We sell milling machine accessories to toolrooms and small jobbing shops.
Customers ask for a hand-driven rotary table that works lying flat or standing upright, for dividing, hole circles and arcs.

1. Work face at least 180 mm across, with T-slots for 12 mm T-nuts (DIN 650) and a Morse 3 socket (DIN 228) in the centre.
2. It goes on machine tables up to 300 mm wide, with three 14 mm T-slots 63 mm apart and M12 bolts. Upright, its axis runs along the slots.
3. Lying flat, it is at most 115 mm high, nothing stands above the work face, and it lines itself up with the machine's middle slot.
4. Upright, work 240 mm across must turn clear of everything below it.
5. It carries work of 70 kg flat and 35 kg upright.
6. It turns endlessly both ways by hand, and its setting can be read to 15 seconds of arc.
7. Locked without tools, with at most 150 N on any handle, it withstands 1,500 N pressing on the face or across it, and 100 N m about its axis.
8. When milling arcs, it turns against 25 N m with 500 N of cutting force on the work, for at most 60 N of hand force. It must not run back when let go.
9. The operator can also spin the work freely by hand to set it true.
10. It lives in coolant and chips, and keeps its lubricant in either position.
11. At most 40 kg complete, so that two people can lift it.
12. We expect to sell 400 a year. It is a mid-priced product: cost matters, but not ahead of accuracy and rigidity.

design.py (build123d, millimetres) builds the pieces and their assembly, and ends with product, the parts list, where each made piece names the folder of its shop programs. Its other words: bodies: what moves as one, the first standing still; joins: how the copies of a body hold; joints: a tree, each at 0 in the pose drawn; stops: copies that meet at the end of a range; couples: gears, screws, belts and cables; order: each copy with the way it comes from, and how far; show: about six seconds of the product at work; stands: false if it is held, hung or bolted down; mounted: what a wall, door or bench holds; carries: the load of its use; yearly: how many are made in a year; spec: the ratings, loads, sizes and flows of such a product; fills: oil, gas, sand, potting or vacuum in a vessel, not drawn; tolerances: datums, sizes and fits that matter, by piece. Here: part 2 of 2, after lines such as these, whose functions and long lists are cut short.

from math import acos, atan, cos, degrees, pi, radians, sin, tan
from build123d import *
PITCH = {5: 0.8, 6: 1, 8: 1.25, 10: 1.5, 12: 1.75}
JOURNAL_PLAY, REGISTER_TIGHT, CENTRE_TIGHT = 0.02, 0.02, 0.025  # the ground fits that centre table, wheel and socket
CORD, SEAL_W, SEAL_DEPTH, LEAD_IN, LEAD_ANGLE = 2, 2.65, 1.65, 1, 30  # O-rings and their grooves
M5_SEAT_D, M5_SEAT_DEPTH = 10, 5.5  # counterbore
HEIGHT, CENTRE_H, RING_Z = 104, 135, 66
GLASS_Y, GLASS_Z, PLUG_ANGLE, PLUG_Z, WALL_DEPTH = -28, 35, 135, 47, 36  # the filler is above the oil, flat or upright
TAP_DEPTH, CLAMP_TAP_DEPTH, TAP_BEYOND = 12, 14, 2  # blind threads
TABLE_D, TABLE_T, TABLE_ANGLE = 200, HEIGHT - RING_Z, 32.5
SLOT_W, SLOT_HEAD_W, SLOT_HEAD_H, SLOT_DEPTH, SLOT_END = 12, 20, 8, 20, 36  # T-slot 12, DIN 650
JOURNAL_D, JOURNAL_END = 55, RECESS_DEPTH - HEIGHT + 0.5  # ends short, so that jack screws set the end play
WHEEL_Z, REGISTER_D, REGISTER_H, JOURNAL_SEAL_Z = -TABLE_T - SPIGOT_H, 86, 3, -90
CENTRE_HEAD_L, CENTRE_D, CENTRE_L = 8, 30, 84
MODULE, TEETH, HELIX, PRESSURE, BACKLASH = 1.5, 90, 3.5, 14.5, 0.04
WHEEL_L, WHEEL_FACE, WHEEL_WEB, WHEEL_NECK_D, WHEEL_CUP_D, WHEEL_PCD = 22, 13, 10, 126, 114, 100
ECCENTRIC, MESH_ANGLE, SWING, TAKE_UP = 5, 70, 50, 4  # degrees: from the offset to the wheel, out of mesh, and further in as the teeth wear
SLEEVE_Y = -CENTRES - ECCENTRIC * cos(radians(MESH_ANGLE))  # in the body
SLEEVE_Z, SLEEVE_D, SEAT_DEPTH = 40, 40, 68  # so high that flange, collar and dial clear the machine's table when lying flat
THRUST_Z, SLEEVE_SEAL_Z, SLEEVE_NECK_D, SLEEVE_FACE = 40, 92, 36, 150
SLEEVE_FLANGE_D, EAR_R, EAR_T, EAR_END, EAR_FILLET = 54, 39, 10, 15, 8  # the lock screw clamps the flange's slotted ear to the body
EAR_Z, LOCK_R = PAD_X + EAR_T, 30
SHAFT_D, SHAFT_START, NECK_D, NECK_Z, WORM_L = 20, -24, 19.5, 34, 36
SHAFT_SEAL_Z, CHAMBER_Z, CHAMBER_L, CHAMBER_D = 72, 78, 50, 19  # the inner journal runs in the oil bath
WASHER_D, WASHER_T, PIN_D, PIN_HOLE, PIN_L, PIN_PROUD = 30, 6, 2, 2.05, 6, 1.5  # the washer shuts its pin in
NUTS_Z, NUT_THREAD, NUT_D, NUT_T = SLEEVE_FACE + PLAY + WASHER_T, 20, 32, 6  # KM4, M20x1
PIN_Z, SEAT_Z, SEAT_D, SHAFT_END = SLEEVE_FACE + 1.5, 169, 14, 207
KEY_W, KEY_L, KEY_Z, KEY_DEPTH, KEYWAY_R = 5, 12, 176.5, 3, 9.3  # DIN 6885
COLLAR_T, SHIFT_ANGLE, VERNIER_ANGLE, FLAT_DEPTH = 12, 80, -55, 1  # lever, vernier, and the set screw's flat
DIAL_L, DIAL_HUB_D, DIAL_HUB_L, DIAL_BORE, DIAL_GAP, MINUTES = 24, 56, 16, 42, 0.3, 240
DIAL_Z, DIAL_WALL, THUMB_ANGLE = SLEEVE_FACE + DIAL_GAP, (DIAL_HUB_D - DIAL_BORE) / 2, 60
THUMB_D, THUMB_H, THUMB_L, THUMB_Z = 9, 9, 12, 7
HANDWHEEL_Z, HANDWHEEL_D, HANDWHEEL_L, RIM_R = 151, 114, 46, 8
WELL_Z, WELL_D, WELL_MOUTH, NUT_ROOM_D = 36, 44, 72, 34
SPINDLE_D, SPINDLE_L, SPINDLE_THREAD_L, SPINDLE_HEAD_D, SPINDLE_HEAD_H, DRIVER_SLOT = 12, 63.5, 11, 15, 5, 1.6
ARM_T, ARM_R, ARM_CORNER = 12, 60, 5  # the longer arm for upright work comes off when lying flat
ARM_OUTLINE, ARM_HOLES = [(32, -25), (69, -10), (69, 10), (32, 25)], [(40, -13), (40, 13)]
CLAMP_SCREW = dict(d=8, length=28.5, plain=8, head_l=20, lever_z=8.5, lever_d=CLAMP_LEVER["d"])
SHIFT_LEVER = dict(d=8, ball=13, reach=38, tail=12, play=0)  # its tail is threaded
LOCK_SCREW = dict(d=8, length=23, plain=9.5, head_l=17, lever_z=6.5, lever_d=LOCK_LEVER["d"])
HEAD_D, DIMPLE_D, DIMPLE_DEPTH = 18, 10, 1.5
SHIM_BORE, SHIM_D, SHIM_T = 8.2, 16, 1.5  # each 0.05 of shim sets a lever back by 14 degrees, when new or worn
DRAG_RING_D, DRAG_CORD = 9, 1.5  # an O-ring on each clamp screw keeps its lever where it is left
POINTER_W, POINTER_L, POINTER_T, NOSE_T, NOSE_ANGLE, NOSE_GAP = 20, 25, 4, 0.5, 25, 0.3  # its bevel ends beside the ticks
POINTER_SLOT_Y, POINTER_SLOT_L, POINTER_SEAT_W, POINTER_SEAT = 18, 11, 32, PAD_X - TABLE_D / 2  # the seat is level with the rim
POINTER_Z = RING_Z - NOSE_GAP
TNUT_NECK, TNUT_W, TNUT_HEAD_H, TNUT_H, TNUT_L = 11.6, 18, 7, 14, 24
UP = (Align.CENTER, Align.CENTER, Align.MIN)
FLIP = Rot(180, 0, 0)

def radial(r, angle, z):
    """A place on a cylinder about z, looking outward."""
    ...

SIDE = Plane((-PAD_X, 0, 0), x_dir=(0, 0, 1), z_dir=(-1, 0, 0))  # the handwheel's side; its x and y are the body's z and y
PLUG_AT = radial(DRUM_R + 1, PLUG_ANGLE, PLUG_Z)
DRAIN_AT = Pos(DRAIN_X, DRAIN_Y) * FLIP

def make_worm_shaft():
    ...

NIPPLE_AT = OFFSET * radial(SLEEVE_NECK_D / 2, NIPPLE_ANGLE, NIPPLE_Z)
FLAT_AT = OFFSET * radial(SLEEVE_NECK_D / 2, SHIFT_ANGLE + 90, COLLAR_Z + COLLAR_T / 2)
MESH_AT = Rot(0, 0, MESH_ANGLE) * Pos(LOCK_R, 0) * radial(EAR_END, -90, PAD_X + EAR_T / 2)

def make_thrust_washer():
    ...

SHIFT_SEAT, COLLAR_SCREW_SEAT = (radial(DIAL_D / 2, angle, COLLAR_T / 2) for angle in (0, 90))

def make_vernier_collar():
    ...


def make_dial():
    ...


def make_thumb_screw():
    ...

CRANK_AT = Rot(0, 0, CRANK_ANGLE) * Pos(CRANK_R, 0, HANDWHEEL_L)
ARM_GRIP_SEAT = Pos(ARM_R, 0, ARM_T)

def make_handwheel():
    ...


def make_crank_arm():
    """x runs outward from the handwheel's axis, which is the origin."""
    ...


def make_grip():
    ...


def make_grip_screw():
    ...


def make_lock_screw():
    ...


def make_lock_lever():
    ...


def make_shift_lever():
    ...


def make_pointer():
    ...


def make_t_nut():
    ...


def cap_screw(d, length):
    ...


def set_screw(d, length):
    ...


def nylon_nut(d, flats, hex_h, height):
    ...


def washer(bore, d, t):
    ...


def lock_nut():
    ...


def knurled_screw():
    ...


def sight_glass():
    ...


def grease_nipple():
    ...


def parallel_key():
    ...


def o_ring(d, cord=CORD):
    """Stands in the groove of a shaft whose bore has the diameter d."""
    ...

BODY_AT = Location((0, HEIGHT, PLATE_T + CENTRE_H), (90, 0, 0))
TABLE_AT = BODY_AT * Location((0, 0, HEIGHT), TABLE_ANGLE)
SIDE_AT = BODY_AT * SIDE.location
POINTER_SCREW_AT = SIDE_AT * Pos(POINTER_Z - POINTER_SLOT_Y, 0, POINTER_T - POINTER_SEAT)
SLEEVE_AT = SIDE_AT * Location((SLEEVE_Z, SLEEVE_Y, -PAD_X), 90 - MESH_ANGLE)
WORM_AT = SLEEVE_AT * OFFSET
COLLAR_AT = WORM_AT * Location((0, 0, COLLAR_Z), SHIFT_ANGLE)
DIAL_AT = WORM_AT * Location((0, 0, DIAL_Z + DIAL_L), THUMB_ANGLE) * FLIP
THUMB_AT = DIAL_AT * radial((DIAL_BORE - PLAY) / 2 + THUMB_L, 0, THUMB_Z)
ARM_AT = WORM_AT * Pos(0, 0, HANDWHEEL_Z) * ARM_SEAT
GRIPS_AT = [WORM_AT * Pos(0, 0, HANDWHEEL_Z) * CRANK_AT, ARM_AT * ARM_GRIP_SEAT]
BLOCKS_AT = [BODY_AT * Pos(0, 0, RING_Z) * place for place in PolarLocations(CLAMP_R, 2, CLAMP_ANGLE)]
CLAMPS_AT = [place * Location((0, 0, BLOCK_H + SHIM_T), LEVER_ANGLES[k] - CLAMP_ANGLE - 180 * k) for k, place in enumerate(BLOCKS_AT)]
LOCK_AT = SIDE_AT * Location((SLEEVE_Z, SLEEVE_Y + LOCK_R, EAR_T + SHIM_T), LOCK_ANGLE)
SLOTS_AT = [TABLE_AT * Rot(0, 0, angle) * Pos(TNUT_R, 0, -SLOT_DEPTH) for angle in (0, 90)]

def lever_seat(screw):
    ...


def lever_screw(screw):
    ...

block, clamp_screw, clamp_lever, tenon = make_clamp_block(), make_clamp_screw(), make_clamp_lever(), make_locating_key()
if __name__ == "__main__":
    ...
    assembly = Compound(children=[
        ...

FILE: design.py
        SLEEVE_AT * Pos(0, 0, SLEEVE_SEAL_Z + SEAL_W / 2) * o_ring(SLEEVE_D),  # Sleeve O-ring-1
        SLEEVE_AT * MESH_AT * Pos(0, 0, LOCK_SCREW["d"] / 2 + 12 - EAR_END) * set_screw(5, 12),  # Mesh screw-1
        SLEEVE_AT * NIPPLE_AT * grease_nipple(),  # Grease nipple-1
        COLLAR_AT * make_vernier_collar(),  # Vernier collar-1
        SLEEVE_AT * FLAT_AT * Pos(0, 0, 25 - FLAT_DEPTH) * set_screw(6, 25),  # Collar screw-1
        COLLAR_AT * SHIFT_SEAT * make_shift_lever(),  # Shift lever-1
        WORM_AT * make_worm_shaft(),  # Worm shaft-1
        WORM_AT * Pos(0, 0, SHAFT_SEAL_Z + SEAL_W / 2) * o_ring(SHAFT_D),  # Shaft O-ring-1
        WORM_AT * radial(SHAFT_D / 2 + PIN_PROUD - PIN_L, 0, PIN_Z) * Cylinder(PIN_D / 2, PIN_L, align=UP),  # Washer pin-1
        WORM_AT * Pos(0, 0, NUTS_Z - WASHER_T) * make_thrust_washer(),  # Thrust washer-1
        *[WORM_AT * Pos(0, 0, NUTS_Z + k * NUT_T) * lock_nut() for k in range(2)],  # Lock nut
        WORM_AT * radial(SEAT_D / 2 - KEY_DEPTH, 0, KEY_Z) * parallel_key(),  # Parallel key-1
        DIAL_AT * make_dial(),  # Dial-1
        THUMB_AT * make_thumb_screw(),  # Thumb screw-1
        WORM_AT * Pos(0, 0, HANDWHEEL_Z) * make_handwheel(),  # Handwheel-1
        WORM_AT * Pos(0, 0, HANDWHEEL_Z + WELL_Z) * washer(13, 24, 2.5),  # Handwheel washer-1
        WORM_AT * Pos(0, 0, HANDWHEEL_Z + WELL_Z + 2.5) * nylon_nut(12, 18, 10.8, 14.4),  # Handwheel nut-1
        ARM_AT * make_crank_arm(),  # Crank arm-1
        *[ARM_AT * Pos(x, y, ARM_T - M5_SEAT_DEPTH) * cap_screw(5, 16) for x, y in ARM_HOLES],  # Arm screw
        *[place * Pos(0, 0, 0.25) * make_grip() for place in GRIPS_AT],  # Grip
        *[place * make_grip_screw() for place in GRIPS_AT],  # Grip screw
        LOCK_AT * make_lock_screw(),  # Lock screw-1
        LOCK_AT * lever_seat(LOCK_SCREW) * make_lock_lever(),  # Lock lever-1
        *[place * block for place in BLOCKS_AT],  # Clamp block
        *[place * clamp_screw for place in CLAMPS_AT],  # Clamp screw
        *[place * Pos(0, 0, -CLAMP_SCREW["plain"] - 1) * o_ring(DRAG_RING_D, DRAG_CORD) for place in CLAMPS_AT],  # Clamp O-ring
        *[place * FLIP * washer(SHIM_BORE, SHIM_D, SHIM_T) for place in (*CLAMPS_AT, LOCK_AT)],  # Lever shim
        *[place * lever_seat(CLAMP_SCREW) * clamp_lever for place in CLAMPS_AT],  # Clamp lever
        *[place * lever_screw(sizes) for place, sizes in zip((*CLAMPS_AT, LOCK_AT), (CLAMP_SCREW, CLAMP_SCREW, LOCK_SCREW))],  # Lever screw
        SIDE_AT * Location((POINTER_Z, 0, -POINTER_SEAT), 90) * make_pointer(),  # Pointer-1
        POINTER_SCREW_AT * knurled_screw(),  # Pointer screw-1
        SIDE_AT * Pos(GLASS_Z, GLASS_Y, 0) * sight_glass(),  # Sight glass-1
        *[BODY_AT * place * Pos(0, 0, -1) * set_screw(12, 10) for place in (PLUG_AT, DRAIN_AT)],  # Oil plug
        *[place * Pos(0, 0, SLOT_HEAD_H - TNUT_HEAD_H) * make_t_nut() for place in SLOTS_AT],  # T-nut
        SLOTS_AT[0] * Pos(0, 0, 45) * cap_screw(10, 45),  # Long work screw-1
        SLOTS_AT[1] * Pos(0, 0, 40) * cap_screw(10, 40),  # Work screw-1
        *[SLOTS_AT[k] * Pos(0, 0, z) * washer(10.5, 20, 2) for k, z in ((0, 37), (0, 41), (1, 22), (1, 28))],  # Work washer
    ])


def copies(name, count):
    return [f"{name}-{k + 1}" for k in range(count)]


def thread(male, d, length, place=Pos(), pitch=None):
    """Runs from the place against its z."""
    return {"male": male, "d": d, "pitch": pitch or PITCH[d], "from": list(place.position), "to": list((place * Pos(0, 0, -length)).position)}


def hub_threads(screw):
    return (thread(True, screw["d"], screw["length"] - screw["plain"], Pos(0, 0, -screw["plain"])),
            thread(False, 5, 5, Pos(0, 0, screw["head_l"] - DIMPLE_DEPTH)))


def made(name, material, finish, *threads):
    folder = name.lower().replace(" ", "_").replace("-", "_")
    return {name: {"folder": folder, "material": material, "finish": finish, "threads": threads}}


def bought(name, finish="blackened steel", **more):
    return {"bought": name, "finish": finish, **more}


def way(place, axis="z_dir"):
    return list(getattr(Plane(place), axis))


def joint(name, kind, on, place, **more):
    return {"name": name, "type": kind, "on": on, "moves": name, "at": list(place.position), "axis": way(place), **more}


def put(names, side, travel, **more):
    return {"put": [names] if isinstance(names, str) else names, "from": side, "travel": travel, **more}


FRONT, BACK, LEFT, RIGHT, ABOVE = [0, -1, 0], [0, 1, 0], [-1, 0, 0], [1, 0, 0], [0, 0, 1]
EASED = {"right clamp": 60, "left clamp": 60}
OPEN = {"right clamp": 162.5, "left clamp": 181.5, "sleeve lock": 184.4}  # where the levers' balls meet something
POINTER_TRAVEL = (POINTER_SLOT_L - 5) / 2

product = {
    "name": "Horizontal/vertical rotary table, 200 mm",
    "yearly": 400,
    "pieces": {  # 42CrMo4 and 31CrMoV9 are bought hardened and tempered
        **made("Adapter plate", "mild steel S235", "steel"),
        **made("Body", "cast iron", "#4f7a7c paint", thread(False, 8, CLAMP_TAP_DEPTH, SIDE.location * Pos(SLEEVE_Z, SLEEVE_Y + LOCK_R)),
               *[thread(False, 8, CLAMP_TAP_DEPTH, BODY_AT.inverse() * place) for place in BLOCKS_AT]),
        **made("Table", "cast iron", "steel"),
        **made("Centre sleeve", "bearing steel 100Cr6", "steel"),
        **made("Worm wheel", "alloy steel 42CrMo4", "steel"),
        **made("Retaining plate", "steel C45", "steel"),
        **made("Eccentric sleeve", "cast iron", "blackened steel"),
        **made("Worm shaft", "nitriding steel 31CrMoV9", "steel"),
        **made("Thrust washer", "steel C45", "steel"),
        **made("Vernier collar", "free-cutting steel 11SMnPb30", "blackened steel", thread(False, 8, SHIFT_LEVER["tail"], SHIFT_SEAT)),
        **made("Shift lever", "free-cutting steel 11SMnPb30", "steel", thread(True, 8, SHIFT_LEVER["tail"])),
        **made("Dial", "free-cutting steel 11SMnPb30", "chrome", thread(False, 5, DIAL_WALL, radial(DIAL_HUB_D / 2, 0, THUMB_Z))),
        **made("Thumb screw", "free-cutting steel 11SMnPb30", "nickel", thread(True, 5, THUMB_L)),
        **made("Handwheel", "cast iron", "chrome", thread(False, 8, SPINDLE_THREAD_L, CRANK_AT)),
        **made("Crank arm", "mild steel S235", "nickel", thread(False, 8, ARM_T, ARM_GRIP_SEAT)),
        **made("Grip", "aluminium 6061-T6", "aluminium"),  # light, so that it doesn't turn the handwheel
        **made("Clamp block", "alloy steel 42CrMo4", "steel"),
        **made("Clamp screw", "alloy steel 42CrMo4", "steel", *hub_threads(CLAMP_SCREW)),
        **made("Clamp lever", "free-cutting steel 11SMnPb30", "steel"),
        **made("Lock screw", "alloy steel 42CrMo4", "steel", *hub_threads(LOCK_SCREW)),
        **made("Lock lever", "free-cutting steel 11SMnPb30", "steel"),
        **made("Pointer", "mild steel S235", "nickel"),
        **made("Locating key", "steel C45", "blackened steel"),
        **made("T-nut", "steel C45", "blackened steel"),
        **made("Grip screw", "alloy steel 42CrMo4", "blackened steel", thread(True, 8, SPINDLE_THREAD_L)),
        "Foot washer": bought("heavy washer DIN 7349 10.5 x 25 x 4", "zinc steel", material="steel"),
        "Foot bolt": bought("ISO4017 M10x35", "zinc steel"),
        "Key screw": bought("ISO4762 M5x12"),
        "Plate screw": bought("ISO4762 M5x12"),
        "Wheel screw": bought("ISO4762 M6x20"),
        "Arm screw": bought("ISO4762 M5x16"),
        "Collar screw": bought("ISO4026 M6x25"),
        "Jack screw": bought("ISO4026 M5x8"),
        "Lever screw": bought("ISO4026 M5x6"),
        "Work screw": bought("ISO4762 M10x40"),
        "Long work screw": bought("ISO4762 M10x45"),
        "Work washer": bought("ISO7089 M10", "zinc steel"),
        "Handwheel washer": bought("ISO7089 M12", "zinc steel"),
        "Handwheel nut": bought("ISO7040 M12", "zinc steel"),
        "Washer pin": bought("ISO2338 2x6", "steel"),
        "Table O-ring": bought("O-ring 166 x 2, 50 Shore A", "black rubber", material="rubber NBR"),
        "Journal O-ring": bought("O-ring 51 x 2, 50 Shore A", "black rubber", material="rubber NBR"),
        "Sleeve O-ring": bought("ORING 36x2", "black rubber", material="rubber NBR"),
        "Shaft O-ring": bought("ORING 16x2", "black rubber", material="rubber NBR"),
        "Clamp O-ring": bought("ORING 6x1.5", "black rubber", material="rubber NBR"),
        "Lever shim": bought("shim washers 8.2 x 16, stacked to about 1.5", "steel", material="steel"),
        "Grease nipple": bought("grease nipple DIN 71412 A M6", "zinc steel", threads=[thread(True, 6, 5.5)], material="steel"),
        "Parallel key": bought("parallel key DIN 6885 A 5 x 5 x 12", "steel", material="steel"),
        "Ball oiler": bought("press-in ball oiler 8 x 8", "steel", material="steel"),
        "Lock nut": bought("slotted lock nut KM4 M20x1", "steel", threads=[thread(False, NUT_THREAD, -NUT_T, pitch=1)], material="steel"),
        "Mesh screw": bought("set screw ISO 4026 M5x12 with locking patch", threads=[thread(True, 5, 12)], material="steel"),
        "Pointer screw": bought("knurled thumb screw DIN 464 M5x12", threads=[thread(True, 5, 12)], material="steel"),
        "Oil plug": bought("taper socket plug DIN 906 M12x1.5", threads=[thread(True, 12, 10, pitch=1.5)], material="steel"),
        "Sight glass": bought("oil sight glass M16x1.5 with seal", "brass", threads=[thread(True, 16, 8, pitch=1.5)], material="brass", grams=20),
    },
    "bodies": {
        "frame": ["Body-1"],
        "table": ["Table-1", "Centre sleeve-1", "Ball oiler-1", "Table O-ring-1", "Journal O-ring-1", "Worm wheel-1", *copies("Wheel screw", 4),
                  "Retaining plate-1", "Ball oiler-3", *copies("Plate screw", 4), *copies("Jack screw", 4),
                  *copies("T-nut", 2), "Work screw-1", "Long work screw-1", *copies("Work washer", 4)],
        "disengage": ["Eccentric sleeve-1", "Sleeve O-ring-1", "Mesh screw-1", "Grease nipple-1", "Vernier collar-1", "Collar screw-1", "Shift lever-1"],
        "crank": ["Worm shaft-1", "Shaft O-ring-1", "Washer pin-1", "Thrust washer-1", *copies("Lock nut", 2), "Parallel key-1",
                  "Handwheel-1", "Handwheel washer-1", "Handwheel nut-1", *copies("Grip screw", 2),
                  "Crank arm-1", *copies("Arm screw", 2)],
        "dial": ["Dial-1"],
        "dial lock": ["Thumb screw-1"],
        "pointer": ["Pointer-1"],
        "pointer lock": ["Pointer screw-1"],
        "grip": ["Grip-1"],
        "arm grip": ["Grip-2"],
        "right clamp": ["Clamp screw-1", "Clamp lever-1", "Lever screw-1", "Clamp O-ring-1"],
        "left clamp": ["Clamp screw-2", "Clamp lever-2", "Lever screw-2", "Clamp O-ring-2"],
        "sleeve lock": ["Lock screw-1", "Lock lever-1", "Lever screw-3"],
    },
    "joins": [["Centre sleeve-1", "Table-1", "press"], ["Ball oiler-1", "Table-1", "press"], ["Ball oiler-2", "Body-1", "press"],
              ["Ball oiler-3", "Retaining plate-1", "press"],
              ["Grip screw-1", "Handwheel-1", "glue"], ["Grip screw-2", "Crank arm-1", "glue"], ["Shift lever-1", "Vernier collar-1", "glue"],
              *[[screw, "Table-1", "glue"] for screw in copies("Wheel screw", 4)]],
    "joints": [
        joint("right clamp", "screw", "frame", CLAMPS_AT[0], pitch=PITCH[8], range=[0, OPEN["right clamp"]]),
        joint("left clamp", "screw", "frame", CLAMPS_AT[1], pitch=PITCH[8], range=[0, OPEN["left clamp"]]),
        joint("sleeve lock", "screw", "frame", LOCK_AT, pitch=PITCH[8], range=[0, OPEN["sleeve lock"]]),
        joint("table", "hinge", "frame", TABLE_AT, after=EASED, holds_by=["Clamp block-1", "Table-1"]),  # and by the other block and the worm
        joint("disengage", "hinge", "frame", SLEEVE_AT * FLIP, range=[0, SWING], after={"sleeve lock": 30}, holds_by=["Lever shim-3", "Eccentric sleeve-1"]),
        joint("crank", "hinge", "disengage", WORM_AT, after=EASED),
        joint("grip", "hinge", "crank", GRIPS_AT[0]),
        joint("arm grip", "hinge", "crank", GRIPS_AT[1]),
        joint("dial", "hinge", "crank", DIAL_AT, after={"dial lock": 180}, holds_by=["Thumb screw-1", "Handwheel-1"]),
        joint("dial lock", "screw", "dial", THUMB_AT, pitch=PITCH[5], range=[0, 360 * DIAL_WALL / PITCH[5]], comes_out=True),
        joint("pointer", "slide", "frame", Pos(POINTER_SCREW_AT.position), range=[-POINTER_TRAVEL, POINTER_TRAVEL],
              after={"pointer lock": 180}, holds_by=["Pointer screw-1", "Pointer-1"]),
        joint("pointer lock", "screw", "frame", POINTER_SCREW_AT, pitch=PITCH[5], range=[0, 360 * (12 - POINTER_T) / PITCH[5]], comes_out=True),
    ],
    "stops": [{"joint": "disengage", "at": 0, "between": ["Mesh screw-1", "Lock screw-1"]},
              {"joint": "disengage", "at": SWING, "between": ["Eccentric sleeve-1", "Lock screw-1"]},
              {"joint": "right clamp", "at": OPEN["right clamp"], "between": ["Clamp lever-1", "Table-1"]},
              {"joint": "left clamp", "at": OPEN["left clamp"], "between": ["Clamp lever-2", "Table-1"]},
              {"joint": "sleeve lock", "at": OPEN["sleeve lock"], "between": ["Lock lever-1", "Eccentric sleeve-1"]}],
    # The table follows the crank only while the worm is swung in; swung out, it turns by hand
    "couples": [{"follows": "table", "drive": "crank", "ratio": 1 / TEETH, "between": ["Worm wheel-1", "Worm shaft-1"]}],
    "order": [
        {"put": ["Adapter plate-1"]},
        put("Body-1", ABOVE, 30),
        put(copies("Foot washer", 2), ABOVE, 10),
        put(copies("Foot bolt", 2), ABOVE, 45),
        {"group": "table unit", "steps": [
            {"put": ["Table-1"]},
            put(["Centre sleeve-1", "Ball oiler-1"], FRONT, 90),
            *[put(name, BACK, 70) for name in ("Table O-ring-1", "Journal O-ring-1", "Worm wheel-1", copies("Wheel screw", 4))]]},
        put("@table unit", FRONT, 100),
        {"group": "retainer", "steps": [{"put": ["Retaining plate-1"]}, put("Ball oiler-3", BACK, 15)]},
        *[put(name, BACK, 25) for name in ("@retainer", copies("Jack screw", 4), copies("Plate screw", 4), "Oil plug-2")],
        *[put(copies(name, 2), BACK, 25) for name in ("Locating key", "Key screw")],
        *[put(name, LEFT, 20) for name in ("Sight glass-1", "Ball oiler-2", "Pointer-1", "Pointer screw-1")],
        {"group": "worm", "steps": [{"put": ["Worm shaft-1"]}, put("Shaft O-ring-1", LEFT, 145)]},
        {"group": "worm unit", "steps": [
            {"put": ["Eccentric sleeve-1"]},
            put("Sleeve O-ring-1", RIGHT, 60),
            put("Mesh screw-1", way(SLEEVE_AT * MESH_AT), 20),
            put("Grease nipple-1", way(SLEEVE_AT * NIPPLE_AT), 15),
            put("@worm", RIGHT, 180),
            put("Washer pin-1", way(WORM_AT, "x_dir"), 30),
            *[put(name, LEFT, 60) for name in ("Thrust washer-1", "Lock nut-1", "Lock nut-2")],
            put("Parallel key-1", way(WORM_AT, "x_dir"), 10)]},
        put("@worm unit", LEFT, 135, turn={"at": list(SLEEVE_AT.position), "axis": RIGHT, "angle": SWING}),  # goes in swung out
        {"group": "lock", "steps": [{"put": ["Lock screw-1"]}, put("Lever shim-3", RIGHT, 30)]},
        put("@lock", LEFT, 40),
        put("Lock lever-1", way(LOCK_AT, "x_dir"), 16),
        put("Lever screw-3", LEFT, 10),
        put("Vernier collar-1", LEFT, 75),
        put("Collar screw-1", way(COLLAR_AT * COLLAR_SCREW_SEAT), 30),
        put("Shift lever-1", way(COLLAR_AT * SHIFT_SEAT), 15),
        {"group": "handwheel", "steps": [{"put": ["Handwheel-1"]}, put("Dial-1", RIGHT, 20), put("Thumb screw-1", way(DIAL_AT, "x_dir"), 30)]},
        *[put(name, LEFT, 50) for name in ("@handwheel", "Handwheel washer-1", "Handwheel nut-1")],
        {"group": "handle", "steps": [{"put": ["Grip screw-1"]}, put("Grip-1", RIGHT, 80)]},
        put("@handle", LEFT, 15),
        {"group": "arm handle", "steps": [{"put": ["Grip screw-2"]}, put("Grip-2", RIGHT, 80)]},
        {"group": "arm", "steps": [{"put": ["Crank arm-1"]}, put("@arm handle", LEFT, 15)]},
        put("@arm", LEFT, 30),
        put(copies("Arm screw", 2), LEFT, 30),
        put("Oil plug-1", way(BODY_AT * PLUG_AT), 20),
        *[put(f"Clamp block-{k + 1}", way(place, "x_dir"), 30) for k, place in enumerate(BLOCKS_AT)],
        *[{"group": f"clamp {k}", "steps": [{"put": [f"Clamp screw-{k}"]}, put(f"Lever shim-{k}", BACK, 35), put(f"Clamp O-ring-{k}", BACK, 35)]} for k in (1, 2)],
        *[put(f"@clamp {k}", FRONT, 40) for k in (1, 2)],
        *[put(f"Clamp lever-{k + 1}", way(place, "x_dir"), 16) for k, place in enumerate(CLAMPS_AT)],
        put(copies("Lever screw", 2), FRONT, 10),
        *[put(name, way(place, "x_dir"), 70) for name, place in zip(copies("T-nut", 2), SLOTS_AT)],
        {"group": "long screw", "steps": [{"put": ["Long work screw-1"]}, put("Work washer-2", BACK, 50), put("Work washer-1", BACK, 50)]},
        {"group": "short screw", "steps": [{"put": ["Work screw-1"]}, put("Work washer-4", BACK, 50), put("Work washer-3", BACK, 50)]},
        put("@long screw", FRONT, 25),
        put("@short screw", FRONT, 25),
    ],
    "show": [{"move": EASED, "seconds": 0.8},
             {"move": {"crank": 3600}, "seconds": 5, "steady": True},
             {"move": {"right clamp": 0, "left clamp": 0}, "seconds": 0.8}],
    "carries": [{"on": ["Table-1"], "newtons": 400}],
    "fills": [{"in": "Body-1", "of": "mineral oil", "litres": 0.18}],
    "mounted": ["Adapter plate-1"],
    "stands": False,  # bolted to the machine in use
    "tolerances": {
        "Body": {"features": [{"at": [JOURNAL_D / 2, 0, SLEEVE_Z], "size": "H5"}]},
        "Table": {"features": [{"at": [CENTRE_D / 2, 0, -TABLE_T], "size": "H5"}, {"at": [(JOURNAL_D - JOURNAL_PLAY) / 2, 0, -RING_Z], "size": "h5"},
                               {"at": [(REGISTER_D + REGISTER_TIGHT) / 2, 0, WHEEL_Z - 1], "size": "h5"}]},
        "Worm wheel": {"features": [{"at": [REGISTER_D / 2, 0, WHEEL_WEB / 2], "size": "H6"}]},
        "Centre sleeve": {"features": [{"at": [(CENTRE_D + CENTRE_TIGHT) / 2, 0, -TABLE_T], "size": "h5"}]},
    },
    "spec": {
        "mates": [["Centre sleeve-1", "MT3 socket"], ["Table-1", "T-slot 12"], ["T-nut-1", "T-nut 12"]],
        "size": [398, 164, 287],
        "grams": 35400,
        "work": [{"drive": "crank", "by": "hand", "out": "table", "travel": 360 / TEETH, "newtons": 30000}],
        "loads": [{"on": "Table-1", "newtons": 1500, "way": BACK}, {"joint": "table", "newton_metres": 40}],
    },
}
